**Four-servo desktop robot arm for teaching**

**Who and why**
- Schools and coding clubs want a small arm that learners build, program and take apart.
- The school runs the arms for years and mends them itself. Learners must be able to replace a snapped piece or a dead servo with screwdrivers and a small spanner. No glue in the arm.

**What it must do**
- Turn, reach out, lift and grip, each under program control.
- Carry 50 g anywhere within reach.
- Reach at least 200 mm from the turning axis to the gripping faces.
- Pick 25 mm cubes off the desk out to 160 mm.
- Turn at least 80° to each side.
- Keep a held object upright within 10° at every height, with no steering from the program.
- Close on a piece of card and open to at least 60 mm.

**Size and place**
- Arm no heavier than 250 g without controller.
- Base no larger than 160 × 120 mm.
- It should stand free on a desk with the full load at any reach. Screws into the bench are acceptable if it can't.
- Dry classrooms, a few hours a week.

**Must fit**
- An Arduino Uno R3 on the base: board 68.6 × 53.3 mm, 3.2 mm holes at (13.97, 2.54), (15.24, 50.8), (66.04, 35.56) and (66.04, 7.62) from the corner at the power jack.
- Three-way servo plugs, 2.54 mm pitch.
- The school's 5 V, 4 A supply.

**Making it**
- 500 kits a year.
- The maker is a small laser-cutting shop. It can't drill, tap or mould, and has no labour for pre-assembly.

# The design

## What 50 g at full reach asks

The arm carries its load on small servos, so torque settles the layout. I choose a metal-gear micro servo: 13.4 g, 0.18 N m at stall at 4.8 V. I plan on half of stall, 0.09 N m.

With 80 mm for both upper arm and forearm, and a shoulder 15 mm ahead of the turning axis, the gripping faces start 59.5 mm beyond the wrist. The longest working pose has the upper arm 20° above horizontal and the forearm 5° down: 15 + 75 + 80 + 59 = 229 mm.

I take 43 g for the gripper and 16 g for the forearm group, both to be weighed.

| Axis | Needed | Working |
|---|---|---|
| Turn | no weight to lift | load and gripper make 0.05 × 0.229² + 0.043 × 0.18² = 0.004 kg m²; 0.09 N m gives 22 rad/s² |
| Shoulder | just under 0.09 N m | (0.050 + 0.043 + 0.016) × 9.81 × 0.075 = 0.080, plus the upper arm and its links |
| Elbow | 0.074 N m | (0.050 + 0.043) × 9.81 × 0.08 = 0.073, plus the forearm |
| Grip | friction of 0.17 | 0.09 × 10/8 ÷ 2 ÷ 0.0377 = 1.5 N a jaw at the tips, nearly shut, to hold 0.49 N |

The shoulder has nothing to spare. That decides most of what follows.

## Keeping weight off the shoulder

| Choice | Alternative | Why it loses |
|---|---|---|
| Elbow servo on the turret, driving through crank and link | Servo at the elbow | Adds 0.0134 × 9.81 × 0.075 = 0.010 N m, which takes the shoulder to about 0.10 |
| Gripper kept level by links | Gripper fixed to the forearm | Doesn't stay upright, and the elbow needs 0.068 for the load plus at least 0.034 for the gripper: 0.10 N m |
| Micro servos | Standard servos of about 45 g | Four add some 125 g and break the 250 g limit |
| 3 mm sheet | 4 mm sheet | Makes every cut piece a third heavier and overloads the shoulder |

A level gripper only rises and falls with the wrist. Its weight therefore acts on the elbow at 80 mm, and the levelling links carry its moment to the turret.

## Two servos on one axis

The shoulder and elbow servos face each other across the turret, whose side plates stand 46 mm apart. The right one turns the right upper-arm bar directly. The left bar swings on a screw in a central support, so the servo's bearing doesn't carry the arm alone. A web ties the two bars.

The left servo turns a 35 mm crank. An 80 mm link joins it to a 35 mm tail on the left forearm. This parallelogram makes the forearm copy the crank's angle. At stall, with crank and link 25° apart, the link carries 0.18 / (0.035 × sin 25°) = 12 N. The controller must keep the upper arm 25° to 155° ahead of the crank, clear of the dead points.

## A gripper that stays level

Two more parallelograms run from the right side plate through a triangle at the elbow to a lug on the gripper. A single pin straight above the elbow would go dead when the upper arm stands upright. The triangle therefore has two pins:

- The rear pin lies 29° above the rearward horizontal. The upper arm works from 45° to 160°, so it stays 16° clear.
- The front pin lies at 125°. The forearm link works from -33° to 90°, and stays 35° clear of this dead point and 22° clear of the opposite one. At 90° it passes the elbow end of the right bar with 14.4 - 5.5 - 4 = 4.9 mm to spare.

All three links are the same piece, so a school needs one spare.

The forearm swings until it points straight down. If it stopped at 70°, the gripping faces would meet a cube on the desk only from about 170 mm, 10 mm too far out. With the forearm straight down and the upper arm at its closest, 25° ahead of the crank, the gripper's rear edge still stays 15 + 34 - 18.4 - 27.5 = 3 mm in front of the turret's front strut.

## The turret on a servo shaft

The base servo hangs under a plate on four 25 mm screws, and its lower end dips 2 mm into an opening in the base. The turret's floor is screwed to the underside of its horn. With 50 g at full reach the tipping moment is about 0.22 N m, of which the load gives 0.05 × 9.81 × 0.229 = 0.11. The horn's two screwed arms lie fore and aft, 26 mm between screws, so the moment pulls on the front one with about 0.22 / 0.026 = 8.5 N. The servo's own bearing takes the moment, but its life isn't shown: if it wears in a load test, the turret needs a support ring. The side plates clear the servo plate by 1.4 mm at 30 mm from the axis, which allows 2.7° of nod.

## Jaws and gears

The gripper servo stands upside down. Its gear has five module 3 teeth on an eight-tooth pitch and drives a sector under the left jaw, with five teeth on a ten-tooth pitch. The jaw roots mesh 1:1. The sector lies partly below the drive gear, so a second layer of teeth is added there. A keeper under the jaws joins both pivots, so they share the gear thrust. The jaws turn 55° from nearly shut, which opens the tips to 71 mm. They can close 3.5° past touching, which takes up backlash on thin card.

## One sheet, one cutter

Thirty outlines make 35 cut pieces. Plywood holds a formed thread poorly through repeated rebuilding, and polycarbonate chars under the laser. Cast acrylic cuts cleanly and takes a thread, but it is brittle. At stall a forearm sees at most 180 N mm on an 8.5 × 3 mm section: 5 MPa, against about 70 at break. Stress round the formed threads isn't in this, so samples must be checked for crazing.

| Pieces | Material | Process and what it asks |
|---|---|---|
| Base, turret, servo collars | acrylic, 3 mm | laser cut; tabs, slots with 0.2 mm play, trapped nuts |
| Bars, links, forearms, triangle | acrylic, 3 mm | laser cut; round ends, holes first |
| Gripper, jaws, gears | acrylic, 3 mm | laser cut; round-tipped teeth cut with the outline, two shallow engraved grooves |
| Servos, horns, leads | bought | horns pressed on and screwed, leads plugged |
| Screws, nuts, washers | steel, bought | 36 M3 screws, 8 to 25 mm |
| Feet | bought | stick on |

Sheet comes 2.8 to 3.2 mm thick. Each batch is measured, and slots and layers follow.

Nothing is drilled or tapped. A pivot's screw turns in a 3.2 mm hole in one piece and forms its thread in a 2.6 mm hole in the other. Most pivots also have a lock nut.

## Controller and leads

The Uno stands behind the turret on 6 mm spacers that the school adds, held at three of its holes. Its edge is 41.4 mm from the axis, and the heads of the turret's frame screws stay within 40.5 mm. The side servos reach farther out, but pass above the board, 54 mm over the desk. Servo leads are 250 mm long. The gripper's needs 380 mm at full stretch, so it gets a 200 mm extension. Four stalled servos draw 4 × 0.8 = 3.2 A.

## Building and mending

1. Centre the servos.
2. Build the base, using the two turret struts on edge as height gauges.
3. Fit the turret floor, the central support with left bar and web, then the struts.
4. Close the turret with the two sides, each carrying its servo.
5. Swing the forearms onto their brace and pin them, then add the triangle and links.
6. Build the gripper, hang it and lay the leads.

The shoulder and elbow servos are slow to change. Their horn screws face the middle of the turret, with 13 mm and 0.3 mm of room for a screwdriver, so that side of the turret must come off.

## Check against the brief

| Target | Verdict |
|---|---|
| 50 g over the reach | To be tested: the shoulder needs all of its 0.09 N m before friction in the pivots. If it overheats, the upper arm needs a counterspring |
| 200 mm reach | Met: 229 mm |
| 25 mm cubes at 160 mm | Reach met: with the forearm straight down and the upper arm 36° above horizontal, the wrist is 60 + 47 - 80 = 27 mm above the desk and the gripping faces start at 15 + 65 + 59 = 139 mm. They meet a cube on the desk from there to about 205 mm. Grip to be tested: each jaw stands about 20° open on the cube and needs friction of up to 0.4 |
| 80° each side | Met: 90° |
| Upright within 10° | To be tested: play should let it droop about 5°, and the turret's nod adds up to 2.7°. The wear that the rest allows has to be worked out |
| Card to 60 mm | Met: 0 to 71 mm at the tips |
| 250 g | To be weighed: sheet 133, servos 54, screws and nuts 44 and the rest 8 make about 240 g. Sheet of 3.2 mm adds 9 g and leaves only about 1 g to spare, so the base plate needs larger openings |
| Base 160 × 120 mm | Met: 139 × 96 mm |
| Free-standing at any reach | Missed: with 50 g it tips from about 130 mm in the worst direction. Two bench screws, which the school supplies, cover the rest with 1.5 N |
| Uno, plugs, 5 V 4 A | Met at 3.2 A, with the school's own spacers, screws and servo shield |
| Hand tools, no glue in the arm | Met: only the feet are stuck on. A 0.3 mm strip of card serves as the feeler that sets the jaws' play |
| 500 a year, no drilling, tapping or moulding | Processes met: all 35 pieces are only laser cut. Volume not shown: the cutting time of 17,500 pieces a year has to be worked out |

Weak spots that stay open:

- There are no end stops, so a wrong program can drive the arm into itself. Before release it needs stops, or angle limits in a supplied library.
- Pivots run in bare acrylic and will wear. Years of use aren't shown: a cycle test must say which need bushes.
- Formed threads will loosen after many rebuilds. The school must be asked how many it expects.
- The bench screws lie under the controller, so they go in first.
- Open jaws push objects outward, the more so the wider they stand. At 60 mm they stand 45° open and need friction of 1, so a block slips: the school must say what widths it grips, or the jaws must close parallel.

design.py (build123d, millimetres) builds the pieces and their assembly, and ends with product, the parts list, where each made piece names the folder of its shop programs. Its other words: bodies: what moves as one, the first standing still; joins: how the copies of a body hold; joints: a tree, each at 0 in the pose drawn; loops: pins that close a linkage; couples: gears, screws, belts and cables; cables: drawn only; order: each copy with the way it comes from, and how far; show: about six seconds of the product at work; yearly: how many are made in a year; spec: the ratings, loads, sizes and flows of such a product; drives: what moves each axis; tools: tool points with their payload. Part 1 of 2:

FILE: design.py
"""Four-servo desktop robot arm, laser-cut from blue acrylic. The robot's left is +x and it faces -y."""
from math import atan2, cos, degrees, hypot, radians, sin, sqrt, tan

from build123d import *


# Sheet, holes and fits
STOCK = 3  # cast acrylic sheet, bought 2.8 to 3.2 thick
T = STOCK  # set to the batch's measured thickness before cutting: slots, layers and feeds follow it
FIT = 0.2  # play of a tab in its slot
PLAY = 0.1  # end play on each side of a swinging piece, set with its screw before the nut is tightened
FREE = 3.2  # hole in which an M3 screw turns
PILOT = 2.6  # hole in which an M3 screw forms its thread, which has no play and grips the screw
LEAD_IN = 0.4  # chamfer on the end of a tab
NUT_AF, NUT_H, LOCK_NUT_H = 5.5, 2.4, 4  # ISO 4032 and ISO 10511, M3
TRAP_AT, TRAP_DEPTH = 4, 10.5  # nut trap: edge to nut, edge to the end of the channel
WASHER_T = 0.5

# MG90S micro servo: z = 0 under the ears, the output on the z axis, the lead at +x
SERVO_L, SERVO_W = 22.8, 12.2
SERVO_AXIS = 6.1  # output from the lead end
SERVO_MID = SERVO_L / 2 - SERVO_AXIS  # output to the middle of the case
SERVO_DOWN, SERVO_TOP, BOSS_TOP = 18.6, 6, 9.9
EAR_L, EAR_T, EAR_PITCH = 32.3, 2.5, 27.8
COVER_T = 5.5  # bottom cover
COVER_SCREWS = (19, 8.4)
LEAD_Z = 3.8 - SERVO_DOWN
SPLINE_D, SPLINE_TEETH, SPLINE_TOP, OUTPUT_FOOT = 4.8, 20, 13.1, 6.5
WINDOW = (SERVO_L + 0.3, SERVO_W + 0.3)
# A servo's window takes its torque, and its collar only keeps the ears down. The collar's screws go an eighth of a turn past touching, where their formed threads hold them:
# 5 N a screw on a side collar and 8 N on the base collar, which leaves 7 MPa at most in the sheet
COLLAR_PITCH, LEAD_NOTCH = 19.2, (2, 5.4)
BOSS_D, GEAR_CAP_D, GEAR_CAP_AT = 11.6, 5.6, -6.6

# Servo horns, on the servo's own z
HUB_D, HUB_HOLE, HUB_FOOT = 7, 7.2, BOSS_TOP + 0.3
HORN_SEAT = 13.2  # the piece that a horn drives lies under its arms, round the hub
HORN_T, HORN_RECESS = 1.5, 0.8
HORN_REACH, HORN_SHORT, HORN_SCREW_R = 16.5, 8.5, 13
HORN_SLOT = (9.5, 14.5, 2.2)  # from, to, width

# Base
FOOT_H = 3
BASE_LEFT, BASE_RIGHT, BASE_FRONT, BASE_REAR, BASE_R = 53, -43, -43, 96, 8
FOOT_INSET = 6
UNO_HOLES = [(13.97, 2.54), (15.24, 50.8), (66.04, 35.56)]  # three of the Arduino Uno R3's four, from the board's corner at the power jack
UNO_CORNER = (-29, 41.4)
UNO_SLOT_FROM = (-11, 90.5)  # a slot runs from here to the board's second hole
BENCH_HOLES = [(37.5, 84.5), (-32, 80)]  # each beside a rear foot on which a 3 mm screw draws the plate down, before the board goes on its 6 mm spacers
SPARE_HOLES = [(31, 58), (37.5, 58), (31, 44), (40.5, 44), (-15, 72), (-35, 46)]
BASE_COLLAR_W = 35  # its rails carry the arm's weight and tipping moment
SERVO_PLATE, SERVO_PLATE_R = 58, 5
PILLAR_PITCH, PILLAR_L = 48.5, 25
BASE_TOP = FOOT_H + T
PILLAR_GAP = PILLAR_L - 2 * T  # between base plate and servo plate
SERVO_PLATE_Z = BASE_TOP + PILLAR_GAP
BASE_SERVO_Z = SERVO_PLATE_Z - EAR_T

# Turret: places are (rearward, up) from the base axis and the floor's underside
FLOOR_Z = BASE_SERVO_Z + HORN_SEAT - T
INNER_X, INNER_Y = 23, 24.5  # half the room between the side plates, and between the struts
SHOULDER = (-15, 27.3)
SIDE_HALF, SIDE_FOOT, SIDE_TOP = 30, -3.3, 40
STRUT_TOP, STRUT_SCREW = 16.4, 6.6
STRUT_FOOT = STRUT_TOP - PILLAR_GAP  # on edge, the struts are the gauges for the servo plate's height
STRUT_NOTCH = (10, 21.5, 11.2)  # from, to, floor: room for the short ends of crank and bar
FRONT_TABS = [(-1.2, 2.8), (10.4, 12.5), (14.3, STRUT_TOP)]
REAR_TABS = [(-1.2, 2.8), (10.4, STRUT_TOP)]
LEFT_FLOOR_TABS = [(-22.5, -8), (13, 22.5)]
RIGHT_FLOOR_TABS = [(-22.5, -17.5), (-14.5, -9.5), (9.5, 22.5)]
HORN_ROOM = HORN_REACH + 1  # the base horn's screwed arms lie fore and aft, so that both take the arm's tipping moment
SUPPORT_FEET = [(-INNER_Y, -HORN_ROOM), (HORN_ROOM, INNER_Y)]
SUPPORT_FRONT_TAB, SUPPORT_REAR_TAB = (T, 12.5), (T, 9.5)
SUPPORT_R, SUPPORT_HOLLOW_R, SUPPORT_BRIDGE = 9.3, 15, 4
COLLAR_W, COLLAR_FRONT, COLLAR_REAR = 25, 17.8, 21.2
PLUG_SLOT, PLUG_SLOT_AT = (2.8, 8.2), 17.6

# Arm
ARM = 80  # upper arm, forearm and the three long links
CRANK = 35  # crank, and the forearm's tail
REAR_PIN, FRONT_PIN = (35.5, 19.5), (-14.4, 20.5)  # the triangle's pins from the elbow
BAR_W, FOREARM_W, LINK_W = 11, 8.5, 8
CRANK_BOSS, LEFT_BAR_BOSS, RIGHT_BAR_BOSS, BLEND_R = 6.2, 7.8, 7.5, 5  # radii at the shoulder
HORN_END = 14  # centre of the round end that carries a horn's arm
WEB_FROM, WEB_TO, WEB_NOTCH = 10, 70.5, (6.5, 18)
WEB_LEFT_TABS, WEB_LEFT_SCREW = [(WEB_FROM, 17.5), (65.5, WEB_TO)], 48.3
WEB_RIGHT_TABS, WEB_RIGHT_SCREW = [(23, 28), (62, WEB_TO)], 36
WEB_WINDOWS, LEAD_WINDOW = (26, 60), (8.4, 3.6)
BRACE_AT, BRACE_W, BRACE_NECK, BRACE_FIT = 49, 9, 5, 0.1
HOOK_SWING = 25  # degrees by which a forearm is swung onto the brace's hook
SPACER_D = 10

# Layers across the arm: the x of each piece's right-hand face
SIDE_SERVO_X = INNER_X + T + EAR_T
CRANK_X = SIDE_SERVO_X - HORN_SEAT
RIGHT_BAR_X = -CRANK_X - T
LEFT_BAR_X = CRANK_X - 3 * (max(T, STOCK) + 2 * PLAY)  # room for bar, forearm and drive link, and for the shoulder's lock nut
WEB_W = LEFT_BAR_X - RIGHT_BAR_X - T
SUPPORT_X = LEFT_BAR_X - PLAY - T
LEFT_FOREARM_X = LEFT_BAR_X + T + PLAY
RIGHT_FOREARM_X = RIGHT_BAR_X - PLAY - T
DRIVE_LINK_X = (LEFT_FOREARM_X + CRANK_X) / 2
TRIANGLE_X = RIGHT_FOREARM_X - PLAY - T
REAR_LINK_X = -INNER_X - 2 * T - PLAY
REAR_WASHERS = int(round((TRIANGLE_X + INNER_X + T) / WASHER_T, 3))  # fill the step from side plate to triangle, so that the rear link lies flat
FRONT_LINK_X = TRIANGLE_X + 2 * T + PLAY
TALL_LUG_X = FRONT_LINK_X + 2 * T + PLAY
LUG_IN = SERVO_W / 2 + PLAY  # lugs from the gripper's middle
HAND_X = TALL_LUG_X + T + LUG_IN

# Gripper: places are (left, rearward, up) from the middle of the wrist axis
HAND_W = 2 * (LEFT_FOREARM_X - PLAY - HAND_X)
HAND_HALF, HAND_SCREWS = 18.4, (17.2, 30.4)
CHEEK, CHEEK_W = HAND_X - RIGHT_FOREARM_X - T - PLAY, 8  # the gripper plate reaches out to the right forearm
TIP_GAP = 0.3  # a wrist screw stops short of the servo's case
LUG_TAB, LUG_EARS, LUG_BOSS, LUG_SHOULDER = 13.5, 22.6, 4.5, 1.5
WRIST_GROOVE = (2.4, 0.3)  # width and depth: lets the wrist screws pass between collar and plate
JAW_PITCH, JAW_TEETH, JAW_TIP_R, JAW_ROOT_R = 18.5, 8, 11.4, 6.8
JAW_W, JAW_KNEE, JAW_L, JAW_GAP = 8.2, 26.2, 37.7, 2
JAW_PAD, JAW_THROAT = 28.8, 24.2  # where the gripping pad starts, and where the shank turns in
PAD_NOTCHES, SHANK_NOTCHES = (30.8, 33.4, 36), (12.2, 14.8, 20, 22.6)
JAW_SCREW = 9  # the sector's screw from the pivot
MODULE, BACKLASH = 3, 0.3
DRIVE_TEETH, DRIVE_TIP_R, DRIVE_ROOT_R = 8, 14.9, 9.6
DRIVE_FILLET = 0.4 * MODULE  # at the roots of the drive teeth, which pass close to the layer screws
SECTOR_TEETH, SECTOR_TIP_R, SECTOR_ROOT_R = 10, 17.1, 11.8
SECTOR_HOLES_R, SECTOR_HOLE_D, JAW_BOSS_D = 6.6, 6, 9.6
LAYER_SCREWS_R, LAYER_BACK = 7.6, 2.5
KEEPER_W, PLATE_NOSE = 7.4, 3.4
DRIVE_CENTRES = MODULE * (DRIVE_TEETH + SECTOR_TEETH) / 2
JAW_Y = -SERVO_MID - sqrt(DRIVE_CENTRES**2 - (JAW_PITCH / 2) ** 2)
JAW_PIVOTS = [(JAW_PITCH / 2, JAW_Y), (-JAW_PITCH / 2, JAW_Y)]
MESH = degrees(atan2(-SERVO_MID - JAW_Y, -JAW_PITCH / 2))  # from the left jaw's pivot to the servo
DRIVE_ARM = MESH + 180 / DRIVE_TEETH  # the way the gripper's horn points
PLATE_Z = -EAR_T / 2 - T
JAW_Z = PLATE_Z - PLAY - T
KEEPER_Z = JAW_Z - 2 * PLAY - T
SECTOR_Z = JAW_Z - T - WASHER_T - T
DRIVE_Z = EAR_T / 2 - HORN_SEAT

# M3 screws by length. All are ordinary machine screws, tightened by hand to 0.1 N m at most. The frame screws draw up trapped nuts; the others form their thread in a pilot.
# A pivot's screw turns in one piece and is held by its formed thread in the other. A lock nut jams it there too, except at the wrist and the right elbow.
SCREWS = {"Gear screw": 8, "Collar screw": 10, "Sector screw": 10, "Pivot screw": 10, "Frame screw": 12, "Elbow screw": 12, "Wrist screw": 12, "Rear pin screw": 12,
          "Link screw": 14, "Right jaw screw": 16, "Left jaw screw": 20, "Pillar screw": PILLAR_L}

# Pose: degrees up from the rearward horizontal
UPPER_ARM_ANGLE, CRANK_ANGLE = 56, 27
UPPER_ARM_RANGE, CRANK_RANGE = (45, 160), (-33, 90)  # just past -33 the front spacer meets the forearm, and the crank the turret floor; 90 brings the gripping faces in to 139 on the desk

# Leads
WIRE_D, PLUG, PLUG_PITCH, CONTACT_W = 1.2, (14, 7.8, 2.6), 2.54, 1.8
WIRES = ("#7a3b22 plastic", "#d8281e plastic", "#f59a1e plastic")  # ground, 5 V, pulse
PLUG_KEY, PIN_W, PIN_L = 0.5, 0.64, 6  # JR servo connector
SOCKET, SOCKET_DEPTH = (18, 10, 3.8), 9  # the gripper's extension lead
PLUGS_AT = [(-78, -66, 102), (-91, 40, 145), (-84, -45, 150), (-20, -1, 70), (-14, -66, -65)]  # x, y and heading on the table: servos 1 to 4, then the extension


def polar(r, angle, centre=(0, 0)):
    return (centre[0] + r * cos(radians(angle)), centre[1] + r * sin(radians(angle)))


def plus(a, b):
    return (a[0] + b[0], a[1] + b[1])


# Pivots as (y, z)
AT_SHOULDER = plus(SHOULDER, (0, FLOOR_Z))
AT_ELBOW = polar(ARM, UPPER_ARM_ANGLE, AT_SHOULDER)
AT_WRIST = polar(-ARM, CRANK_ANGLE, AT_ELBOW)
AT_CRANK_PIN = polar(CRANK, CRANK_ANGLE, AT_SHOULDER)
AT_TAIL = polar(CRANK, CRANK_ANGLE, AT_ELBOW)
AT_REAR_FOOT, AT_REAR_PIN = plus(AT_SHOULDER, REAR_PIN), plus(AT_ELBOW, REAR_PIN)
AT_FRONT_PIN, AT_LUG_PIN = plus(AT_ELBOW, FRONT_PIN), plus(AT_WRIST, FRONT_PIN)


# Shapes that several sketches share


def span(x0, x1, y0, y1, grow=0.0):
    """A rectangle between two x and two y."""
    return Pos((x0 + x1) / 2, (y0 + y1) / 2) * Face.make_rect(abs(x1 - x0) + grow, abs(y1 - y0) + grow)


def disc(d, at=(0, 0)):
    return Pos(*at) * Face(Wire.make_circle(d / 2))


def bar(x0, x1, width):
    """A round-ended bar along x, between two centres."""
    with BuildSketch() as s:
        with Locations(((x0 + x1) / 2, 0)):
            SlotCenterToCenter(x1 - x0, width)
    return s.sketch


def tab(edge, way, y0, y1):
    """A tab one sheet long that stands out from the edge at x = edge, toward +x or -x."""
    with BuildSketch() as s:
        add(span(edge, edge + way * T, y0, y1))
        chamfer(s.vertices().group_by(Axis.X)[-1 if way > 0 else 0], LEAD_IN)
    return s.sketch


def nut_trap(edge, way, y):
    """A channel for an M3 screw from the edge at x = edge, crossed by the pocket for its nut."""
    with BuildSketch() as s:
        add(span(edge, edge + way * TRAP_DEPTH, y - FREE / 2, y + FREE / 2))
        add(span(edge + way * TRAP_AT, edge + way * (TRAP_AT + NUT_H + FIT), y - (NUT_AF + FIT) / 2, y + (NUT_AF + FIT) / 2))
    return s.sketch


def servo_seat(hole, lead_notch=False):
    """Window for a servo whose lead end points to -x, and the holes of its two collar screws."""
    with BuildSketch() as s:
        Rectangle(*WINDOW)
        if lead_notch:
            add(span(-WINDOW[0] / 2 - LEAD_NOTCH[0], 0, -LEAD_NOTCH[1] / 2, LEAD_NOTCH[1] / 2))
        with GridLocations(0, COLLAR_PITCH, 1, 2):
            Circle(hole / 2)
    return s.sketch


def horn_seat(*ways):
    """Hole for a horn's hub, and a slot for the pointed screw of each arm."""
    with BuildSketch() as s:
        Circle(HUB_HOLE / 2)
        for way in ways:
            add(bar(*HORN_SLOT), rotation=way)
    return s.sketch


def tooth(pitch_r, teeth, mate_r, tip_r, root_r, roll):
    """A round-tipped cycloidal tooth along +x. Its flank works while the mate turns by roll degrees."""
    half = 180 / teeth / 2 - degrees(BACKLASH / 4 / pitch_r)

    def flank(turn):
        chord = mate_r * sin(radians(turn))
        x, y = pitch_r + chord * sin(radians(turn)), chord * cos(radians(turn))
        return polar(hypot(x, y), half - turn * mate_r / pitch_r + degrees(atan2(y, x)))

    foot, pitch, middle, shoulder = polar(root_r - 1, half), flank(0), flank(roll * 0.6), flank(roll)
    with BuildSketch() as s:
        with BuildLine():
            for side in (1, -1):
                a, b, c, d = [(x, side * y) for x, y in (foot, pitch, middle, shoulder)]
                Polyline((foot[0], 0), a, b)
                ThreePointArc(b, c, d)
            ThreePointArc(shoulder, (tip_r, 0), (shoulder[0], -shoulder[1]))
        make_face()
    return s.sketch


def inside_corners(sketch, radius):
    """The vertices at which a bar runs into a boss at the origin."""
    return [v for v in sketch.vertices() if abs(hypot(v.X, v.Y) - radius) < 1e-3 and abs(v.Y) > 1]


# Base


def make_base_plate():
    first, second, third = [plus(UNO_CORNER, hole) for hole in UNO_HOLES]
    with BuildPart() as part:
        with BuildSketch() as s:
            add(span(BASE_RIGHT, BASE_LEFT, BASE_FRONT, BASE_REAR))
            fillet(s.vertices(), BASE_R)
            RectangleRounded(SERVO_PLATE + 2 * FIT, SERVO_PLATE + 2 * FIT, SERVO_PLATE_R, rotation=45, mode=Mode.SUBTRACT)
            SlotCenterPoint((Vector(UNO_SLOT_FROM) + Vector(second)) / 2, second, FREE, mode=Mode.SUBTRACT)
        extrude(amount=T)
        with GridLocations(PILLAR_PITCH, PILLAR_PITCH, 2, 2):
            Hole(FREE / 2)
        with Locations(first, third):
            Hole(FREE / 2)
        with Locations(*BENCH_HOLES, *SPARE_HOLES):
            Hole(FREE / 2)
    return part.part


def make_servo_plate():
    with BuildPart() as part:
        with BuildSketch():
            RectangleRounded(SERVO_PLATE, SERVO_PLATE, SERVO_PLATE_R)
            with Locations((0, SERVO_MID)):
                add(servo_seat(PILOT), rotation=90, mode=Mode.SUBTRACT)
        extrude(amount=T)
        with GridLocations(PILLAR_PITCH, PILLAR_PITCH, 2, 2):
            Hole(PILOT / 2)
    return part.part


def make_base_collar():
    with BuildPart() as part:
        with BuildSketch():
            RectangleRounded(EAR_L, BASE_COLLAR_W, 3)
            add(servo_seat(FREE, lead_notch=True), mode=Mode.SUBTRACT)
        extrude(amount=T)
    return part.part


# Turret


def make_turret_floor():
    with BuildPart() as part:
        with BuildSketch():
            Rectangle(2 * INNER_X, 2 * INNER_Y - FIT)
            for way, tabs in ((1, LEFT_FLOOR_TABS), (-1, RIGHT_FLOOR_TABS)):
                for ends in tabs:
                    add(tab(way * INNER_X, way, *ends))
            for foot in SUPPORT_FEET:
                add(span(SUPPORT_X, SUPPORT_X + T, *foot, FIT), mode=Mode.SUBTRACT)
            add(horn_seat(90, 270), mode=Mode.SUBTRACT)
        extrude(amount=T)
    return part.part


def side_plate_cuts(floor_tabs):
    """What both side plates have: slots for floor and struts, the struts' screw holes and the servo's seat."""
    with BuildSketch() as s:
        for ends in floor_tabs:
            add(span(*ends, 0, T, FIT))
        for way, tabs in ((-1, FRONT_TABS), (1, REAR_TABS)):
            for ends in tabs:
                add(span(way * INNER_Y, way * (INNER_Y + T), *ends, FIT))
            add(disc(FREE, (way * (INNER_Y + T / 2), STRUT_SCREW)))
        with Locations(plus(SHOULDER, (SERVO_MID, 0))):
            add(servo_seat(PILOT))
    return s.sketch


def make_left_side_plate():
    with BuildPart() as part:
        with BuildSketch() as s:
            add(span(-SIDE_HALF, SIDE_HALF, SIDE_FOOT, SIDE_TOP))
            fillet(s.vertices(), 2.5)
            add(side_plate_cuts(LEFT_FLOOR_TABS), mode=Mode.SUBTRACT)
        extrude(amount=T)
    return part.part


def make_right_side_plate():
    pivot, r = plus(SHOULDER, REAR_PIN), 4
    x, foot, top = SIDE_HALF - r, SIDE_FOOT + r, SIDE_TOP - r
    with BuildPart() as part:
        with BuildSketch():
            Polygon((-x, foot), (x + 1, foot), (x + 1, top), pivot, (-x, top), align=None)
            offset(amount=r)
            add(side_plate_cuts(RIGHT_FLOOR_TABS), mode=Mode.SUBTRACT)
        extrude(amount=T)
        with Locations(pivot):
            Hole(PILOT / 2)
    return part.part


def make_side_collar():
    with BuildPart() as part:
        with BuildSketch() as s:
            add(span(-COLLAR_FRONT, COLLAR_REAR, -COLLAR_W / 2, COLLAR_W / 2))
            fillet(s.vertices(), 3)
            add(servo_seat(FREE, lead_notch=True), mode=Mode.SUBTRACT)
            with Locations((PLUG_SLOT_AT, 0)):
                Rectangle(*PLUG_SLOT, mode=Mode.SUBTRACT)  # a plug passes here
        extrude(amount=T)
    return part.part


def strut_blank(tabs, support_tab):
    with BuildSketch() as s:
        add(span(-INNER_X, INNER_X, STRUT_FOOT, STRUT_TOP))
        for way in (-1, 1):
            for ends in tabs:
                add(tab(way * INNER_X, way, *ends))
            add(nut_trap(way * INNER_X, -way, STRUT_SCREW), mode=Mode.SUBTRACT)
        add(span(SUPPORT_X, SUPPORT_X + T, *support_tab, FIT), mode=Mode.SUBTRACT)
    return s.sketch


def make_front_strut():
    start, end, floor = STRUT_NOTCH
    with BuildPart() as part:
        with BuildSketch() as s:
            add(strut_blank(FRONT_TABS, SUPPORT_FRONT_TAB))
            for way in (-1, 1):
                add(span(way * start, way * end, floor, STRUT_TOP), mode=Mode.SUBTRACT)
            fillet([v for v in s.vertices() if abs(v.Y - floor) < 1e-3], 1)
        extrude(amount=T)
    return part.part


def make_rear_strut():
    with BuildPart() as part:
        with BuildSketch():
            add(strut_blank(REAR_TABS, SUPPORT_REAR_TAB))
        extrude(amount=T)
    return part.part


def make_central_support():
    nose, neck = polar(SUPPORT_R, 180, SHOULDER), polar(SUPPORT_R, 20, SHOULDER)
    with BuildPart() as part:
        with BuildSketch():
            with BuildLine():
                head = ThreePointArc(nose, polar(SUPPORT_R, 90, SHOULDER), neck)
                hollow = JernArc(neck, head % 1, SUPPORT_HOLLOW_R, 57)
                Polyline(hollow @ 1, (INNER_Y, STRUT_TOP), (INNER_Y, T), (-INNER_Y, T), (-INNER_Y, STRUT_TOP), nose)
            make_face()
            for foot in SUPPORT_FEET:
                add(tab(T, -1, *foot), rotation=90)
            add(tab(-INNER_Y, -1, *SUPPORT_FRONT_TAB))
            add(tab(INNER_Y, 1, *SUPPORT_REAR_TAB))
            add(span(-HORN_ROOM, HORN_ROOM, T, T + SUPPORT_BRIDGE), mode=Mode.SUBTRACT)  # bridges the base horn
        extrude(amount=T)
        with Locations(SHOULDER):
            Hole(FREE / 2)
    return part.part


# Arm


def make_crank():
    with BuildPart() as part:
        with BuildSketch() as s:
            add(bar(-HORN_END, CRANK, LINK_W))
            Circle(CRANK_BOSS)
            fillet(inside_corners(s, CRANK_BOSS), BLEND_R)
            add(horn_seat(0, 180), mode=Mode.SUBTRACT)
        extrude(amount=T)
        with Locations((CRANK, 0)):
            Hole(PILOT / 2)
    return part.part


def make_left_bar():
    with BuildPart() as part:
        with BuildSketch() as s:
            add(bar(0, ARM, BAR_W))
            Circle(LEFT_BAR_BOSS)
            fillet(inside_corners(s, LEFT_BAR_BOSS), BLEND_R)
            for ends in WEB_LEFT_TABS:
                add(span(*ends, -T / 2, T / 2, FIT), mode=Mode.SUBTRACT)
        extrude(amount=T)
        with Locations((0, 0), (ARM, 0)):
            Hole(PILOT / 2)
        with Locations((WEB_LEFT_SCREW, 0)):
            Hole(FREE / 2)
    return part.part


def make_right_bar():
    with BuildPart() as part:
        with BuildSketch() as s:
            add(bar(0, ARM, BAR_W))
            add(bar(-HORN_END, 0, LINK_W))
            Circle(RIGHT_BAR_BOSS)
            fillet(inside_corners(s, RIGHT_BAR_BOSS), BLEND_R)
            add(horn_seat(0, 180), mode=Mode.SUBTRACT)
            for ends in WEB_RIGHT_TABS:
                add(span(*ends, -T / 2, T / 2, FIT), mode=Mode.SUBTRACT)
        extrude(amount=T)
        with Locations((ARM, 0)):
            Hole(PILOT / 2)
        with Locations((WEB_RIGHT_SCREW, 0)):
            Hole(FREE / 2)
    return part.part


def make_web():
    with BuildPart() as part:
        with BuildSketch():
            add(span(0, WEB_W, WEB_FROM, WEB_TO))
            for ends in WEB_RIGHT_TABS:
                add(tab(0, -1, *ends))
            for ends in WEB_LEFT_TABS:
                add(tab(WEB_W, 1, *ends))
            add(span(0, WEB_NOTCH[0], WEB_FROM, WEB_NOTCH[1]), mode=Mode.SUBTRACT)  # clears the shoulder horn and its screw
            add(nut_trap(0, 1, WEB_RIGHT_SCREW), mode=Mode.SUBTRACT)
            add(nut_trap(WEB_W, -1, WEB_LEFT_SCREW), mode=Mode.SUBTRACT)
            with Locations(*[(WEB_W / 2, y) for y in WEB_WINDOWS]):
                Rectangle(*LEAD_WINDOW, mode=Mode.SUBTRACT)
        extrude(amount=T)
    return part.part


def forearm_blank(tail):
    """From the elbow at the origin to the wrist at +x, with the slot for the brace."""
    with BuildSketch() as s:
        add(bar(-tail, ARM, FOREARM_W))
        Circle(BAR_W / 2)
        fillet(inside_corners(s, BAR_W / 2), 12)
        with Locations((BRACE_AT, 0)):
            Rectangle(BRACE_NECK + BRACE_FIT, T + BRACE_FIT, mode=Mode.SUBTRACT)
        with Locations((0, 0), (ARM, 0)):
            Circle(FREE / 2, mode=Mode.SUBTRACT)
    return s.sketch


def make_left_forearm():
    with BuildPart() as part:
        with BuildSketch():
            add(forearm_blank(CRANK))
        extrude(amount=T)
        with Locations((-CRANK, 0)):
            Hole(PILOT / 2)
    return part.part


def make_right_forearm():
    with BuildPart() as part:
        with BuildSketch():
            add(forearm_blank(0))
        extrude(amount=T)
    return part.part


BRACE_HEEL = ((LEFT_FOREARM_X - RIGHT_FOREARM_X - T) / 2, -BRACE_NECK / 2)


def make_brace():
    """Each end is a curved hook whose root fills a forearm's slot, so the brace can't slide. A forearm goes on aslant and swings straight about the hook's heel;
    the upper arm then keeps it from swinging back."""
    half, heel = BRACE_HEEL
    catch, slope = T + BRACE_FIT, tan(radians(HOOK_SWING))
    with BuildPart() as part:
        with BuildSketch() as s:
            with BuildLine():
                hook = CenterArc(BRACE_HEEL, BRACE_NECK, -HOOK_SWING, 90 + HOOK_SWING)
                Polyline(hook @ 1, (half, BRACE_W / 2), (0, BRACE_W / 2), (0, -BRACE_W / 2), (half - (BRACE_W / 2 + heel) * slope, -BRACE_W / 2), BRACE_HEEL,
                         (half + catch, heel), (half + catch, heel - catch * slope), hook @ 0)
            make_face()
            fillet(s.vertices().sort_by(Axis.X)[-1], 1)
            mirror(about=Plane.YZ)
            Rectangle(*LEAD_WINDOW, mode=Mode.SUBTRACT)
        extrude(amount=T)
    return part.part


def make_long_link():
    with BuildPart() as part:
        with BuildSketch():
            add(bar(0, ARM, LINK_W))
        extrude(amount=T)
        with Locations((0, 0), (ARM, 0)):
            Hole(FREE / 2)
    return part.part


def make_triangle():
    """Three bosses, anticlockwise, each joined to the next by a hollow arc that touches both."""
    bosses = [(Vector(0, 0), BAR_W / 2, 75), (Vector(*REAR_PIN), LINK_W / 2, 70), (Vector(*FRONT_PIN), LUG_BOSS, 25)]  # centre, radius, the arc's radius
    with BuildPart() as part:
        with BuildSketch():
            with BuildLine():
                ends = []
                for (a, ra, arc), (b, rb, _) in zip(bosses, bosses[1:] + bosses[:1]):
                    way, apart = (b - a).normalized(), (b - a).length
                    along = (apart**2 + (arc + ra) ** 2 - (arc + rb) ** 2) / (2 * apart)
                    centre = a + way * along + Vector(way.Y, -way.X) * sqrt((arc + ra) ** 2 - along**2)
                    ends.append(RadiusArc(a + (centre - a).normalized() * ra, b + (centre - b).normalized() * rb, arc))
                for before, after in zip(ends, ends[1:] + ends[:1]):
                    TangentArc(before @ 1, after @ 0, tangent=before % 1)
            make_face()
        extrude(amount=T)
        Hole(FREE / 2)
        with Locations(REAR_PIN, FRONT_PIN):
            Hole(PILOT / 2)
    return part.part


def ring(d, bore, height):
    with BuildPart() as part:
        with BuildSketch():
            Circle(d / 2)
            Circle(bore / 2, mode=Mode.SUBTRACT)
        extrude(amount=height)
    return part.part


def make_spacer():
    return ring(SPACER_D, FREE, T)


# Gripper


def hand_window():
    """The servo's window, opened on each side for a wrist lug."""
    with BuildSketch() as s:
        Rectangle(WINDOW[1], WINDOW[0])
        Rectangle(2 * (LUG_IN + T) + FIT, LUG_TAB + FIT)
    return s.sketch


def wrist_groove():
    """Engraved across the face that bears on the servo's ears."""
    with BuildPart() as part:
        with BuildSketch(Plane.XY.offset(T)):
            Rectangle(2 * CHEEK, WRIST_GROOVE[0])
        extrude(amount=-WRIST_GROOVE[1])
    return part.part


def make_gripper_collar():
    with BuildPart() as part:
        with BuildSketch():
            RectangleRounded(HAND_W, 2 * HAND_HALF, 3.2)
            add(hand_window(), mode=Mode.SUBTRACT)
            add(span(-LEAD_NOTCH[1] / 2, LEAD_NOTCH[1] / 2, -WINDOW[0] / 2 - LEAD_NOTCH[0], 0), mode=Mode.SUBTRACT)  # the lead passes here
        extrude(amount=T)
        add(wrist_groove(), mode=Mode.SUBTRACT)
        with GridLocations(*HAND_SCREWS, 2, 2):
            Hole(FREE / 2)
    return part.part


def make_gripper_plate():
    with BuildPart() as part:
        with BuildSketch() as s:
            add(span(-HAND_W / 2, HAND_W / 2, JAW_Y, HAND_HALF))
            fillet(s.vertices().group_by(Axis.Y)[-1], 2.5)
            with Locations((0, JAW_Y)):
                add(bar(-JAW_PITCH / 2, JAW_PITCH / 2, 2 * PLATE_NOSE))  # a full wall round each pivot, under its nut
            fillet([v for v in s.vertices() if abs(abs(v.X) - HAND_W / 2) < 1e-3 and v.Y < 0], BLEND_R)
            add(span(-CHEEK, 0, -CHEEK_W / 2, CHEEK_W / 2))
            chamfer(s.vertices().group_by(Axis.X)[0], 2 * LEAD_IN)
            add(hand_window(), mode=Mode.SUBTRACT)
        extrude(amount=T)
        add(wrist_groove(), mode=Mode.SUBTRACT)
        with GridLocations(*HAND_SCREWS, 2, 2):
            Hole(PILOT / 2)
        with Locations(*JAW_PIVOTS):
            Hole(PILOT / 2)
    return part.part


def make_short_lug():
    with BuildPart() as part:
        with BuildSketch():
            for way in (-1, 1):
                add(tab(way * EAR_T / 2, way, -LUG_TAB / 2, LUG_TAB / 2), rotation=90)
            Rectangle(LUG_TAB, EAR_T)
            Rectangle(LUG_EARS, EAR_T - FIT)  # caught between collar and plate, which clamp only the servo
        extrude(amount=T)
        Hole(PILOT / 2)
    return part.part


def make_tall_lug():
    """Drops through collar and plate onto its shoulders; the wrist screw, passing between the two, locks it."""
    top, heel = EAR_T / 2 + T, LUG_TAB / 2 + LUG_SHOULDER
    lean = degrees(atan2(FRONT_PIN[1] - top, FRONT_PIN[0]))
    with BuildPart() as part:
        with BuildSketch() as s:
            Polygon((-heel, top), (heel, top), (heel, top + T), (1, top + T), polar(LINK_W / 2, lean - 90, FRONT_PIN), polar(LINK_W / 2, lean + 90, FRONT_PIN), (-heel, top + T), align=None)
            fillet([v for v in s.vertices() if abs(v.Y - top - T) < 1e-3], 2)
            add(disc(2 * LUG_BOSS, FRONT_PIN))
            add(span(-LUG_TAB / 2, LUG_TAB / 2, -EAR_T / 2, top))
            add(tab(-EAR_T / 2, -1, -LUG_TAB / 2, LUG_TAB / 2), rotation=90)
        extrude(amount=T)
        with Locations((0, 0), FRONT_PIN):
            Hole(PILOT / 2)
    return part.part


def jaw_blank(out, teeth):
    """A jaw with its pivot at the origin, pointing to -y. out: 1 if its outside is +x."""
    pad, r = (JAW_GAP - JAW_PITCH) / 2, JAW_PITCH / 2
    outline = [(JAW_W / 2, 0), (JAW_W / 2, JAW_KNEE), (pad + 0.6, JAW_L), (pad, JAW_L), (pad, JAW_PAD), (-JAW_W / 2, JAW_THROAT), (-JAW_W / 2, 0)]
    with BuildSketch() as s:
        Polygon(*[(out * x, -y) for x, y in outline[::-out]], align=None)
        Circle(JAW_ROOT_R)
        for angle in teeth:
            add(tooth(r, JAW_TEETH, r, JAW_TIP_R, JAW_ROOT_R, 21), rotation=angle)
        with Locations(*[(out * (pad - 0.2), -y) for y in PAD_NOTCHES], *[(-out * (JAW_W / 2 + 0.2), -y) for y in SHANK_NOTCHES]):
            Circle(0.9, mode=Mode.SUBTRACT)
        Circle(FREE / 2, mode=Mode.SUBTRACT)
    return s.sketch


def make_left_jaw():
    with BuildPart() as part:
        with BuildSketch():
            add(jaw_blank(1, [(k - 0.5) * 360 / JAW_TEETH for k in range(6)]))
            add(disc(JAW_BOSS_D, (0, -JAW_SCREW)))
        extrude(amount=T)
        with Locations((0, -JAW_SCREW)):
            Hole(PILOT / 2)
    return part.part


def make_right_jaw():
    with BuildPart() as part:
        with BuildSketch():
            add(jaw_blank(-1, [(k - 1) * 360 / JAW_TEETH for k in range(7)]))
        extrude(amount=T)
    return part.part


def make_jaw_keeper():
    """Both jaw screws form their thread in it as well as in the gripper plate: the four make a frame, which shares out the gears' thrust."""
    with BuildPart() as part:
        with BuildSketch():
            add(bar(-JAW_PITCH / 2, JAW_PITCH / 2, KEEPER_W))
        extrude(amount=T)
        with GridLocations(JAW_PITCH, 0, 2, 1):
            Hole(PILOT / 2)
    return part.part


def make_sector_gear():
    step = 360 / SECTOR_TEETH
    with BuildPart() as part:
        with BuildSketch():
            Circle(SECTOR_ROOT_R)
            add(disc(JAW_BOSS_D, (0, -JAW_SCREW)))
            for k in range(-4, 1):
                add(tooth(MODULE * SECTOR_TEETH / 2, SECTOR_TEETH, MODULE * DRIVE_TEETH / 2, SECTOR_TIP_R, SECTOR_ROOT_R, 20), rotation=MESH + k * step)
        extrude(amount=T)
        with Locations((0, 0), (0, -JAW_SCREW)):
            Hole(FREE / 2)
        with Locations(*[polar(SECTOR_HOLES_R, MESH - k * step) for k in (0, 3)]):
            Hole(SECTOR_HOLE_D / 2)
    return part.part


LAYER_SCREWS = [polar(LAYER_SCREWS_R, 180 + k * 360 / DRIVE_TEETH) for k in (-1, 1)]


def drive_teeth():
    """Five teeth, opposite the horn's arm at +x."""
    with BuildSketch() as s:
        Circle(DRIVE_ROOT_R)
        for k in range(-2, 3):
            add(tooth(MODULE * DRIVE_TEETH / 2, DRIVE_TEETH, MODULE * SECTOR_TEETH / 2, DRIVE_TIP_R, DRIVE_ROOT_R, 20), rotation=180 + k * 360 / DRIVE_TEETH)
        fillet(inside_corners(s, DRIVE_ROOT_R), DRIVE_FILLET)
    return s.sketch


def make_drive_gear():
    with BuildPart() as part:
        with BuildSketch():
            add(drive_teeth())
            add(bar(0, HORN_END, LINK_W))
            add(horn_seat(0), mode=Mode.SUBTRACT)
        extrude(amount=T)
        with Locations(*LAYER_SCREWS):
            Hole(PILOT / 2)
    return part.part


def make_gear_layer():  # doubles the drive gear's width, beside the horn
    with BuildPart() as part:
        with BuildSketch():
            add(drive_teeth())
            add(span(LAYER_BACK, DRIVE_TIP_R, -DRIVE_TIP_R, DRIVE_TIP_R), mode=Mode.SUBTRACT)
            add(span(0, LAYER_BACK, -HUB_HOLE / 2, HUB_HOLE / 2), mode=Mode.SUBTRACT)
            Circle(HUB_HOLE / 2, mode=Mode.SUBTRACT)
        extrude(amount=T)
        with Locations(*LAYER_SCREWS):
            Hole(FREE / 2)
    return part.part


# Bought pieces

UP = (Align.CENTER, Align.CENTER, Align.MIN)
DOWN = (Align.CENTER, Align.CENTER, Align.MAX)


def make_servo_case():
    with BuildPart() as part:
        with BuildSketch(Plane.XY.offset(-SERVO_DOWN)), Locations((-SERVO_MID, 0)):
            RectangleRounded(SERVO_L, SERVO_W, 0.8)
        extrude(amount=SERVO_DOWN + SERVO_TOP)
        fillet(part.faces().sort_by(Axis.Z)[0].edges(), 0.4)
        for z in (COVER_T - SERVO_DOWN, -1.2):  # seams of bottom cover and gear cap
            with BuildSketch(Plane.XY.offset(z)), Locations((-SERVO_MID, 0)):
                Rectangle(SERVO_L + 1, SERVO_W + 1)
                RectangleRounded(SERVO_L - 0.4, SERVO_W - 0.4, 0.6, mode=Mode.SUBTRACT)
            extrude(amount=0.2, mode=Mode.SUBTRACT)
        with BuildSketch(), Locations((-SERVO_MID, 0)):
            RectangleRounded(EAR_L, SERVO_W, 0.8)
            with GridLocations(EAR_PITCH, 0, 2, 1):
                Circle(1, mode=Mode.SUBTRACT)
            with GridLocations(EAR_L - 2, 0, 2, 1):
                Rectangle(2.5, 1.1, mode=Mode.SUBTRACT)
        extrude(amount=EAR_T)
        with BuildSketch(Plane.XY.offset(SERVO_TOP)):
            Circle(BOSS_D / 2)
            add(disc(GEAR_CAP_D, (GEAR_CAP_AT, 0)))
        extrude(amount=BOSS_TOP - SERVO_TOP)
        with Locations((0, 0, OUTPUT_FOOT)):
            Cylinder(SPLINE_D / 2 + 0.03, BOSS_TOP, align=UP, mode=Mode.SUBTRACT)
        with Locations((-SERVO_MID, 0, -SERVO_DOWN)), GridLocations(*COVER_SCREWS, 2, 2):
            Cylinder(1.4, 1, align=UP, mode=Mode.SUBTRACT)
            Cylinder(0.6, 20, align=UP, mode=Mode.SUBTRACT)
        with Locations((SERVO_AXIS, 0, LEAD_Z)):
            Box(2, 3 * WIRE_D + 0.6, WIRE_D + 0.4, mode=Mode.SUBTRACT)  # the lead's outlet
    return part.part


def spline(d):
    """The 20 teeth of the servo's output."""
    with BuildSketch() as s:
        Polygon(*[polar(d / 2 - 0.25 * (k % 2), k * 180 / SPLINE_TEETH) for k in range(2 * SPLINE_TEETH)], align=None)
    return s.sketch


def make_servo_output():
    with BuildPart() as part:
        with Locations((0, 0, OUTPUT_FOOT)):
            Cylinder(SPLINE_D / 2, BOSS_TOP - OUTPUT_FOOT, align=UP)
        with BuildSketch(Plane.XY.offset(BOSS_TOP)):
            add(spline(SPLINE_D - 0.02))
        extrude(amount=SPLINE_TOP - BOSS_TOP)
        with Locations((0, 0, SPLINE_TOP)):
            Hole(1, 5.5)
    return part.part


def horn(long_arms, short_arms=()):
    with BuildPart() as part:
        with BuildSketch(Plane.XY.offset(HORN_SEAT)):
            for way in long_arms:
                with Locations(Rot(Z=way)):
                    Polygon((0, -2.9), (HORN_REACH - 2, -2), (HORN_REACH - 2, 2), (0, 2.9), align=None)
                    add(disc(4, (HORN_REACH - 2, 0)))
                    with Locations((5.5, 0), (8, 0), (10.5, 0)):
                        Circle(0.5, mode=Mode.SUBTRACT)
                    add(disc(1.5, (HORN_SCREW_R, 0)), mode=Mode.SUBTRACT)
            for way in short_arms:
                with Locations(Rot(Z=way)):
                    add(bar(0, HORN_SHORT - 2, 4))
                    with Locations((4.8, 0), (6.8, 0)):
                        Circle(0.5, mode=Mode.SUBTRACT)
        extrude(amount=HORN_T)
        with Locations((0, 0, HUB_FOOT)):
            Cylinder(HUB_D / 2, HORN_SEAT + HORN_T - HUB_FOOT, align=UP)
        with BuildSketch(Plane.XY.offset(HUB_FOOT)):
            add(spline(SPLINE_D))
        extrude(amount=SPLINE_TOP - HUB_FOOT, mode=Mode.SUBTRACT)
        with Locations((0, 0, HORN_SEAT + HORN_T)):
            CounterBoreHole(1.1, 2.3, HORN_RECESS)
    return part.part


def make_cross_horn():
    return horn((0, 180), (90, 270))


def make_double_horn():
    return horn((0, 180))


def make_single_horn():
    return horn((0,))


def pan_screw(d, length, head_d, head_h, point=0.0):
    """Cross-recessed pan head on z = 0, the shank toward -z."""
    tip = [(0.2, -length), (d / 2, point - length)] if point else [(0.38 * d, -length), (d / 2, 0.12 * d - length)]
    with BuildPart() as part:
        with BuildSketch(Plane.XZ):
            with BuildLine():
                Polyline((0.28 * head_d, head_h), (0, head_h), (0, -length), *tip, (d / 2, 0), (head_d / 2, 0), (head_d / 2, 0.42 * head_h))
                RadiusArc((head_d / 2, 0.42 * head_h), (0.28 * head_d, head_h), -0.3 * head_d)
            make_face()
        revolve(axis=Axis.Z)
        for plane in (Plane.XZ, Plane.YZ):
            with BuildSketch(plane):
                Polygon((-0.1 * head_d, 0.3 * head_h), (0.1 * head_d, 0.3 * head_h), (0.3 * head_d, head_h), (-0.3 * head_d, head_h), align=None)
            extrude(amount=0.06 * head_d, both=True, mode=Mode.SUBTRACT)
    return part.part


def make_screw(length):
    return pan_screw(3, length, 5.6, 2.4)


def make_horn_screw():
    return pan_screw(2, 5, 4, 1.6)


def make_pointed_screw():
    return pan_screw(2, 8, 3.8, 1.66, point=1.6)


def make_cover_screw():
    return pan_screw(1.2, 19, 2.6, 0.9)


def nut(height):
    with BuildPart() as part:
        with BuildSketch():
            RegularPolygon(NUT_AF / 2, 6, major_radius=False)
        extrude(amount=NUT_H)
        with BuildSketch(Plane.XZ):
            Polygon((0, 0), (NUT_AF / 2, 0), (3.3, 0.4), (3.3, NUT_H - 0.4), (NUT_AF / 2, NUT_H), (0, NUT_H), align=None)
        revolve(axis=Axis.Z, mode=Mode.INTERSECT)
        if height > NUT_H:  # the crown that holds the nylon ring
            with Locations((0, 0, NUT_H)):
                Cylinder(2.6, height - NUT_H, align=UP)
            fillet(part.edges().sort_by(Axis.Z)[-1], 0.6)
            with Locations((0, 0, height)):
                Cylinder(1.9, 0.25, align=DOWN, mode=Mode.SUBTRACT)  # the ring shows inside the rolled rim
        Hole(1.5)
    return part.part


def make_nut():
    return nut(NUT_H)


def make_lock_nut():
    return nut(LOCK_NUT_H)


def make_washer():
    return ring(7, 3.2, WASHER_T)


def make_foot():
    with BuildPart() as part:
        Cone(4.2, 5, FOOT_H, align=DOWN)
    return part.part


def plug_section(grow=0.0):
    """Across a plug: two chamfered edges key it."""
    with BuildSketch() as s:
        Rectangle(PLUG[1] + grow, PLUG[2] + grow)
        chamfer(s.vertices().group_by(Axis.Y)[0], PLUG_KEY)
    return s.sketch


def make_plug():
    """Three-way housing, 2.54 pitch. The wires enter at x = 0."""
    length, _, height = PLUG
    with BuildPart() as part:
        with BuildSketch(Plane.YZ), Locations((0, height / 2)):
            add(plug_section())
        extrude(amount=length)
        with Locations((0, 0, height / 2)), GridLocations(0, PLUG_PITCH, 1, 3):
            Box(2 * (length - 1), CONTACT_W, CONTACT_W, mode=Mode.SUBTRACT)
            Box(2 * length, 1, 1, mode=Mode.SUBTRACT)
        with Locations((length - 4, 0, height)), GridLocations(0, PLUG_PITCH, 1, 3):
            Box(2, 1.6, 1, mode=Mode.SUBTRACT)  # windows of the contacts' latches
    return part.part


def contact(length, pin):
    """Crimped on its wire at x = 0; the far end is a pin, or the box that takes one."""
    with BuildPart() as part:
        with BuildSketch(Plane.YZ.offset(0.5)):
            Rectangle(CONTACT_W, CONTACT_W)
        extrude(amount=length - 1.5)
        Box(length, WIRE_D, WIRE_D, mode=Mode.SUBTRACT)
        with Locations((length - 1, 0, 0)):
            if pin:
                Box(PIN_L + 1, PIN_W, PIN_W, align=(Align.MIN, Align.CENTER, Align.CENTER))
            else:
                Box(length, PIN_W, PIN_W, mode=Mode.SUBTRACT)
    return part.part


def make_plug_contact():
    return contact(PLUG[0], pin=False)


def make_socket():
    """The extension lead's shrouded end, which takes a servo's plug. The wires enter at x = 0."""
    length, width, height = SOCKET
    floor = length - SOCKET_DEPTH
    with BuildPart() as part:
        Box(length, width, height, align=(Align.MIN, Align.CENTER, Align.MIN))
        with BuildSketch(Plane.YZ.offset(floor)), Locations((0, height / 2)):
            add(plug_section(FIT / 2))
        extrude(amount=SOCKET_DEPTH, mode=Mode.SUBTRACT)
        with Locations((0, 0, height / 2)), GridLocations(0, PLUG_PITCH, 1, 3):
            Box(2 * (floor - 1), CONTACT_W, CONTACT_W, mode=Mode.SUBTRACT)
            Box(2 * floor, 1, 1, mode=Mode.SUBTRACT)
    return part.part


def make_socket_pin():
    return contact(SOCKET[0] - SOCKET_DEPTH, pin=True)


# Places


def upright(x, at=(0, FLOOR_Z), angle=0):
    """A flat piece stood on edge: its underside at x, its origin at (y, z), its own x turned up from the rear."""
    return Plane.YZ.offset(x).location * Pos(*at) * Rot(Z=angle)


def crosswise(x, at, angle):
    """A flat piece that spans the arm, centred on the line from (y, z) at that angle."""
    return Pos(x, *at) * Rot(X=angle) * Pos(Z=-T / 2)


def facing(way, x, at, angle=0):
    """A screw's head or a nut's crown toward +x or -x, bearing at x."""
    return upright(x, at, angle) * Rot(X=0 if way > 0 else 180)


def trapped(way, edge, at, angle):
    """A nut in its trap, for the screw that comes from +x or -x through the edge at x = edge."""
    return facing(-way, edge - way * TRAP_AT, at, angle + 90)


FLIP = Rot(X=180)
HAND = Pos(HAND_X, *AT_WRIST)
LEFT_PIVOT, RIGHT_PIVOT = [HAND * Pos(*at) for at in JAW_PIVOTS]
DRIVE = HAND * Pos(0, -SERVO_MID) * Rot(Z=DRIVE_ARM)
SERVOS = [  # base, elbow, shoulder, gripper
    Pos(Z=BASE_SERVO_Z) * Rot(Z=-90),
    facing(-1, SIDE_SERVO_X, AT_SHOULDER, 180),
    facing(1, -SIDE_SERVO_X, AT_SHOULDER, 180),
    HAND * Pos(0, -SERVO_MID, EAR_T / 2) * Rot(Z=-90) * FLIP,
]
HORNS = [SERVOS[0], facing(-1, SIDE_SERVO_X, AT_SHOULDER, CRANK_ANGLE), facing(1, -SIDE_SERVO_X, AT_SHOULDER, UPPER_ARM_ANGLE), DRIVE * Pos(Z=EAR_T / 2) * FLIP]
HORN_ARMS = [(0, 180), (0, 180), (0, 180), (0,)]
AT_SIDE_SERVO = plus(AT_SHOULDER, (SERVO_MID, 0))
AT_STRUT_SCREWS = [(way * (INNER_Y + T / 2), FLOOR_Z + STRUT_SCREW) for way in (-1, 1)]
AT_WEB_LEFT, AT_WEB_RIGHT = [polar(s, UPPER_ARM_ANGLE, AT_SHOULDER) for s in (WEB_LEFT_SCREW, WEB_RIGHT_SCREW)]
PILLARS = GridLocations(PILLAR_PITCH, PILLAR_PITCH, 2, 2).locations
FEET = [(x, y) for x in (BASE_RIGHT + FOOT_INSET, BASE_LEFT - FOOT_INSET) for y in (BASE_FRONT + FOOT_INSET, BASE_REAR - FOOT_INSET)]
PLUGS = [Pos(x, y, (SOCKET[2] - PLUG[2]) / 2 if n == 4 else 0) * Rot(Z=heading) for n, (x, y, heading) in enumerate(PLUGS_AT, 1)]

EXTENSION = PLUGS[3] * Pos(PLUG[0] + SOCKET[0] - SOCKET_DEPTH, 0, (PLUG[2] - SOCKET[2]) / 2) * Rot(Z=180)
BRACE = crosswise((RIGHT_FOREARM_X + T + LEFT_FOREARM_X) / 2, polar(-BRACE_AT, CRANK_ANGLE, AT_ELBOW), CRANK_ANGLE + 180)
WRIST_HEAD = SERVO_W / 2 + TIP_GAP + SCREWS["Wrist screw"]  # from the gripper's middle

if __name__ == "__main__":
    screw = {name: make_screw(length) for name, length in SCREWS.items()}
    case, output, cover_screw, horn_screw, pointed_screw = make_servo_case(), make_servo_output(), make_cover_screw(), make_horn_screw(), make_pointed_screw()
    plain_nut, lock_nut, foot, plug, double_horn = make_nut(), make_lock_nut(), make_foot(), make_plug(), make_double_horn()
    side_collar, long_link, spacer, washer, plug_contact, socket_pin = make_side_collar(), make_long_link(), make_spacer(), make_washer(), make_plug_contact(), make_socket_pin()
    assembly = Compound(children=[
        # Servos 1 to 4: base, elbow, shoulder, gripper
        *[place * case for place in SERVOS],  # Servo case
        *[place * output for place in HORNS],  # Servo output
        *[place * Pos(-SERVO_MID, 0, 1 - SERVO_DOWN) * corner * FLIP * cover_screw for place in SERVOS for corner in GridLocations(*COVER_SCREWS, 2, 2).locations],  # Servo cover screw
        HORNS[0] * make_cross_horn(),  # Cross horn-1
        *[place * double_horn for place in HORNS[1:3]],  # Double horn
        HORNS[3] * make_single_horn(),  # Single horn-1
        *[place * Pos(Z=HORN_SEAT + HORN_T - HORN_RECESS) * horn_screw for place in HORNS],  # Horn screw
        *[place * Pos(*polar(HORN_SCREW_R, way), HORN_SEAT - T) * FLIP * pointed_screw for place, ways in zip(HORNS, HORN_ARMS) for way in ways],  # Pointed screw
        *[place * plug for place in PLUGS],  # Plug
        *[place * Pos(0, k * PLUG_PITCH, PLUG[2] / 2) * plug_contact for place in PLUGS for k in (-1, 0, 1)],  # Plug contact
        EXTENSION * make_socket(),  # Socket-1
        *[EXTENSION * Pos(0, k * PLUG_PITCH, SOCKET[2] / 2) * socket_pin for k in (-1, 0, 1)],  # Socket pin
        # Base
        Pos(Z=FOOT_H) * make_base_plate(),  # Base plate-1
        *[Pos(x, y, FOOT_H) * foot for x, y in FEET],  # Foot
        *[place * Pos(Z=FOOT_H) * FLIP * screw["Pillar screw"] for place in PILLARS],  # Pillar screw
        *[place * Pos(Z=BASE_TOP) * plain_nut for place in PILLARS],  # Nut
        Pos(Z=SERVO_PLATE_Z) * make_servo_plate(),  # Servo plate-1
        Pos(0, SERVO_MID, BASE_SERVO_Z - T) * Rot(Z=90) * make_base_collar(),  # Base collar-1
        *[Pos(way * COLLAR_PITCH / 2, SERVO_MID, BASE_SERVO_Z - T) * FLIP * screw["Collar screw"] for way in (-1, 1)],  # Collar screw
        # Turret
        Pos(Z=FLOOR_Z) * make_turret_floor(),  # Turret floor-1
        upright(SUPPORT_X) * make_central_support(),  # Central support-1
        Pos(0, -INNER_Y, FLOOR_Z) * Rot(X=90) * make_front_strut(),  # Front strut-1
        Pos(0, INNER_Y + T, FLOOR_Z) * Rot(X=90) * make_rear_strut(),  # Rear strut-1
        upright(INNER_X) * make_left_side_plate(),  # Left side plate-1
        upright(-INNER_X - T) * make_right_side_plate(),  # Right side plate-1
        *[upright(x, AT_SIDE_SERVO) * side_collar for x in (SIDE_SERVO_X, -SIDE_SERVO_X - T)],  # Side collar
        *[facing(way, way * (SIDE_SERVO_X + T), plus(AT_SIDE_SERVO, (0, up * COLLAR_PITCH / 2))) * screw["Collar screw"] for way in (1, -1) for up in (1, -1)],  # Collar screw
        *[facing(way, way * (INNER_X + T), at) * screw["Frame screw"] for way in (1, -1) for at in AT_STRUT_SCREWS],  # Frame screw
        *[trapped(way, way * INNER_X, at, 90) * plain_nut for way in (1, -1) for at in AT_STRUT_SCREWS],  # Nut
        # Upper arm
        upright(LEFT_BAR_X, AT_SHOULDER, UPPER_ARM_ANGLE) * make_left_bar(),  # Left bar-1
        upright(RIGHT_BAR_X, AT_SHOULDER, UPPER_ARM_ANGLE) * make_right_bar(),  # Right bar-1
        crosswise(RIGHT_BAR_X + T, AT_SHOULDER, UPPER_ARM_ANGLE) * make_web(),  # Web-1
        facing(1, LEFT_BAR_X + T, AT_WEB_LEFT) * screw["Frame screw"],  # Frame screw-5
        trapped(1, LEFT_BAR_X, AT_WEB_LEFT, UPPER_ARM_ANGLE) * plain_nut,  # Nut-9
        facing(-1, RIGHT_BAR_X, AT_WEB_RIGHT) * screw["Frame screw"],  # Frame screw-6
        trapped(-1, RIGHT_BAR_X + T, AT_WEB_RIGHT, UPPER_ARM_ANGLE) * plain_nut,  # Nut-10
        facing(-1, SUPPORT_X - PLAY, AT_SHOULDER) * screw["Pivot screw"],  # Pivot screw-1
        facing(1, LEFT_BAR_X + T, AT_SHOULDER) * lock_nut,  # Lock nut-1
        # Crank and drive link
        upright(CRANK_X, AT_SHOULDER, CRANK_ANGLE) * make_crank(),  # Crank-1
        upright(DRIVE_LINK_X, AT_CRANK_PIN, UPPER_ARM_ANGLE) * long_link,  # Long link-1
        facing(-1, DRIVE_LINK_X - PLAY, AT_CRANK_PIN) * screw["Pivot screw"],  # Pivot screw-2
        facing(1, CRANK_X + T, AT_CRANK_PIN) * lock_nut,  # Lock nut-2
        # Forearm
        upright(LEFT_FOREARM_X, AT_ELBOW, CRANK_ANGLE + 180) * make_left_forearm(),  # Left forearm-1
        upright(RIGHT_FOREARM_X, AT_ELBOW, CRANK_ANGLE + 180) * make_right_forearm(),  # Right forearm-1
        BRACE * make_brace(),  # Brace-1
        facing(1, DRIVE_LINK_X + T + PLAY, AT_TAIL) * screw["Pivot screw"],  # Pivot screw-3
        facing(-1, LEFT_FOREARM_X, AT_TAIL) * lock_nut,  # Lock nut-3
        facing(1, LEFT_FOREARM_X + T + PLAY, AT_ELBOW) * screw["Pivot screw"],  # Pivot screw-4
        facing(-1, LEFT_BAR_X, AT_ELBOW) * lock_nut,  # Lock nut-4
        facing(-1, TRIANGLE_X - PLAY, AT_ELBOW) * screw["Elbow screw"],  # Elbow screw-1
        # Levelling links
        upright(TRIANGLE_X, AT_ELBOW) * make_triangle(),  # Triangle-1
        upright(REAR_LINK_X, AT_REAR_FOOT, UPPER_ARM_ANGLE) * long_link,  # Long link-2
        facing(-1, REAR_LINK_X - PLAY, AT_REAR_FOOT) * screw["Pivot screw"],  # Pivot screw-5
        facing(1, -INNER_X, AT_REAR_FOOT) * lock_nut,  # Lock nut-5
        *[facing(-1, TRIANGLE_X - k * WASHER_T, AT_REAR_PIN) * washer for k in range(REAR_WASHERS)],  # Washer
        facing(-1, REAR_LINK_X - PLAY, AT_REAR_PIN) * screw["Rear pin screw"],  # Rear pin screw-1
        facing(1, TRIANGLE_X + T, AT_REAR_PIN) * lock_nut,  # Lock nut-6
        upright(FRONT_LINK_X, AT_LUG_PIN, CRANK_ANGLE) * long_link,  # Long link-3
        upright(TRIANGLE_X + T, AT_FRONT_PIN) * spacer,  # Spacer-1
        facing(1, FRONT_LINK_X + T + PLAY, AT_FRONT_PIN) * screw["Link screw"],  # Link screw-1
        facing(-1, TRIANGLE_X, AT_FRONT_PIN) * lock_nut,  # Lock nut-7
        upright(TALL_LUG_X - T, AT_LUG_PIN) * spacer,  # Spacer-2
        facing(1, TALL_LUG_X + T, AT_LUG_PIN) * screw["Link screw"],  # Link screw-2
        facing(-1, FRONT_LINK_X - PLAY, AT_LUG_PIN) * lock_nut,  # Lock nut-8
        # Gripper
        HAND * Pos(Z=EAR_T / 2 + T) * Rot(Y=180) * make_gripper_collar(),  # Gripper collar-1
        HAND * Pos(Z=PLATE_Z) * make_gripper_plate(),  # Gripper plate-1
        upright(HAND_X + LUG_IN, AT_WRIST) * make_short_lug(),  # Short lug-1
        upright(TALL_LUG_X, AT_WRIST) * make_tall_lug(),  # Tall lug-1
        *[HAND * place * Pos(Z=EAR_T / 2 + T) * screw["Collar screw"] for place in GridLocations(*HAND_SCREWS, 2, 2).locations],  # Collar screw
        facing(1, HAND_X + WRIST_HEAD, AT_WRIST) * screw["Wrist screw"],  # Wrist screw-1
        facing(-1, min(HAND_X - WRIST_HEAD, RIGHT_FOREARM_X - PLAY), AT_WRIST) * screw["Wrist screw"],  # Wrist screw-2
        LEFT_PIVOT * Pos(Z=JAW_Z) * make_left_jaw(),  # Left jaw-1
        RIGHT_PIVOT * Pos(Z=JAW_Z) * make_right_jaw(),  # Right jaw-1
        HAND * Pos(0, JAW_Y, KEEPER_Z) * make_jaw_keeper(),  # Jaw keeper-1
        LEFT_PIVOT * Pos(Z=SECTOR_Z) * make_sector_gear(),  # Sector gear-1
        LEFT_PIVOT * Pos(0, -JAW_SCREW, JAW_Z - T) * spacer,  # Spacer-3
        LEFT_PIVOT * Pos(0, -JAW_SCREW, SECTOR_Z + T) * washer,  # Washer
        LEFT_PIVOT * Pos(0, -JAW_SCREW, SECTOR_Z) * FLIP * screw["Sector screw"],  # Sector screw-1
        LEFT_PIVOT * Pos(Z=SECTOR_Z - PLAY) * FLIP * screw["Left jaw screw"],  # Left jaw screw-1
        RIGHT_PIVOT * Pos(Z=KEEPER_Z) * FLIP * screw["Right jaw screw"],  # Right jaw screw-1
        *[place * Pos(Z=PLATE_Z + T) * lock_nut for place in (LEFT_PIVOT, RIGHT_PIVOT)],  # Lock nut
        DRIVE * Pos(Z=DRIVE_Z) * make_drive_gear(),  # Drive gear-1
        DRIVE * Pos(Z=DRIVE_Z - T) * make_gear_layer(),  # Gear layer-1
        *[DRIVE * Pos(*at, DRIVE_Z - T) * FLIP * screw["Gear screw"] for at in LAYER_SCREWS],  # Gear screw
    ])


def copies(name, *numbers):
    return [f"{name}-{n}" for n in numbers]


def servo(n):
    """The fixed part of servo n."""
    return [f"Servo case-{n}", *copies("Servo cover screw", *range(4 * n - 3, 4 * n + 1))]


def put(way, travel, *names):
    return {"put": list(names), "from": way, "travel": travel}


def pivot(name, on, moves, x, at, **more):
    return {"name": name, "type": "hinge", "on": on, "moves": moves, "at": [x, *at], "axis": LEFT, **more}


def swung(name, way):
    """A forearm goes over the brace's hook aslant, and swings straight."""
    brace = Plane(BRACE)
    out = brace.x_dir * way * cos(radians(HOOK_SWING)) - brace.y_dir * sin(radians(HOOK_SWING))
    heel = brace.from_local_coords((way * BRACE_HEEL[0], BRACE_HEEL[1]))
    return {**put(list(out), 10, name), "turn": {"at": list(heel), "axis": list(brace.z_dir * -way), "angle": HOOK_SWING}}
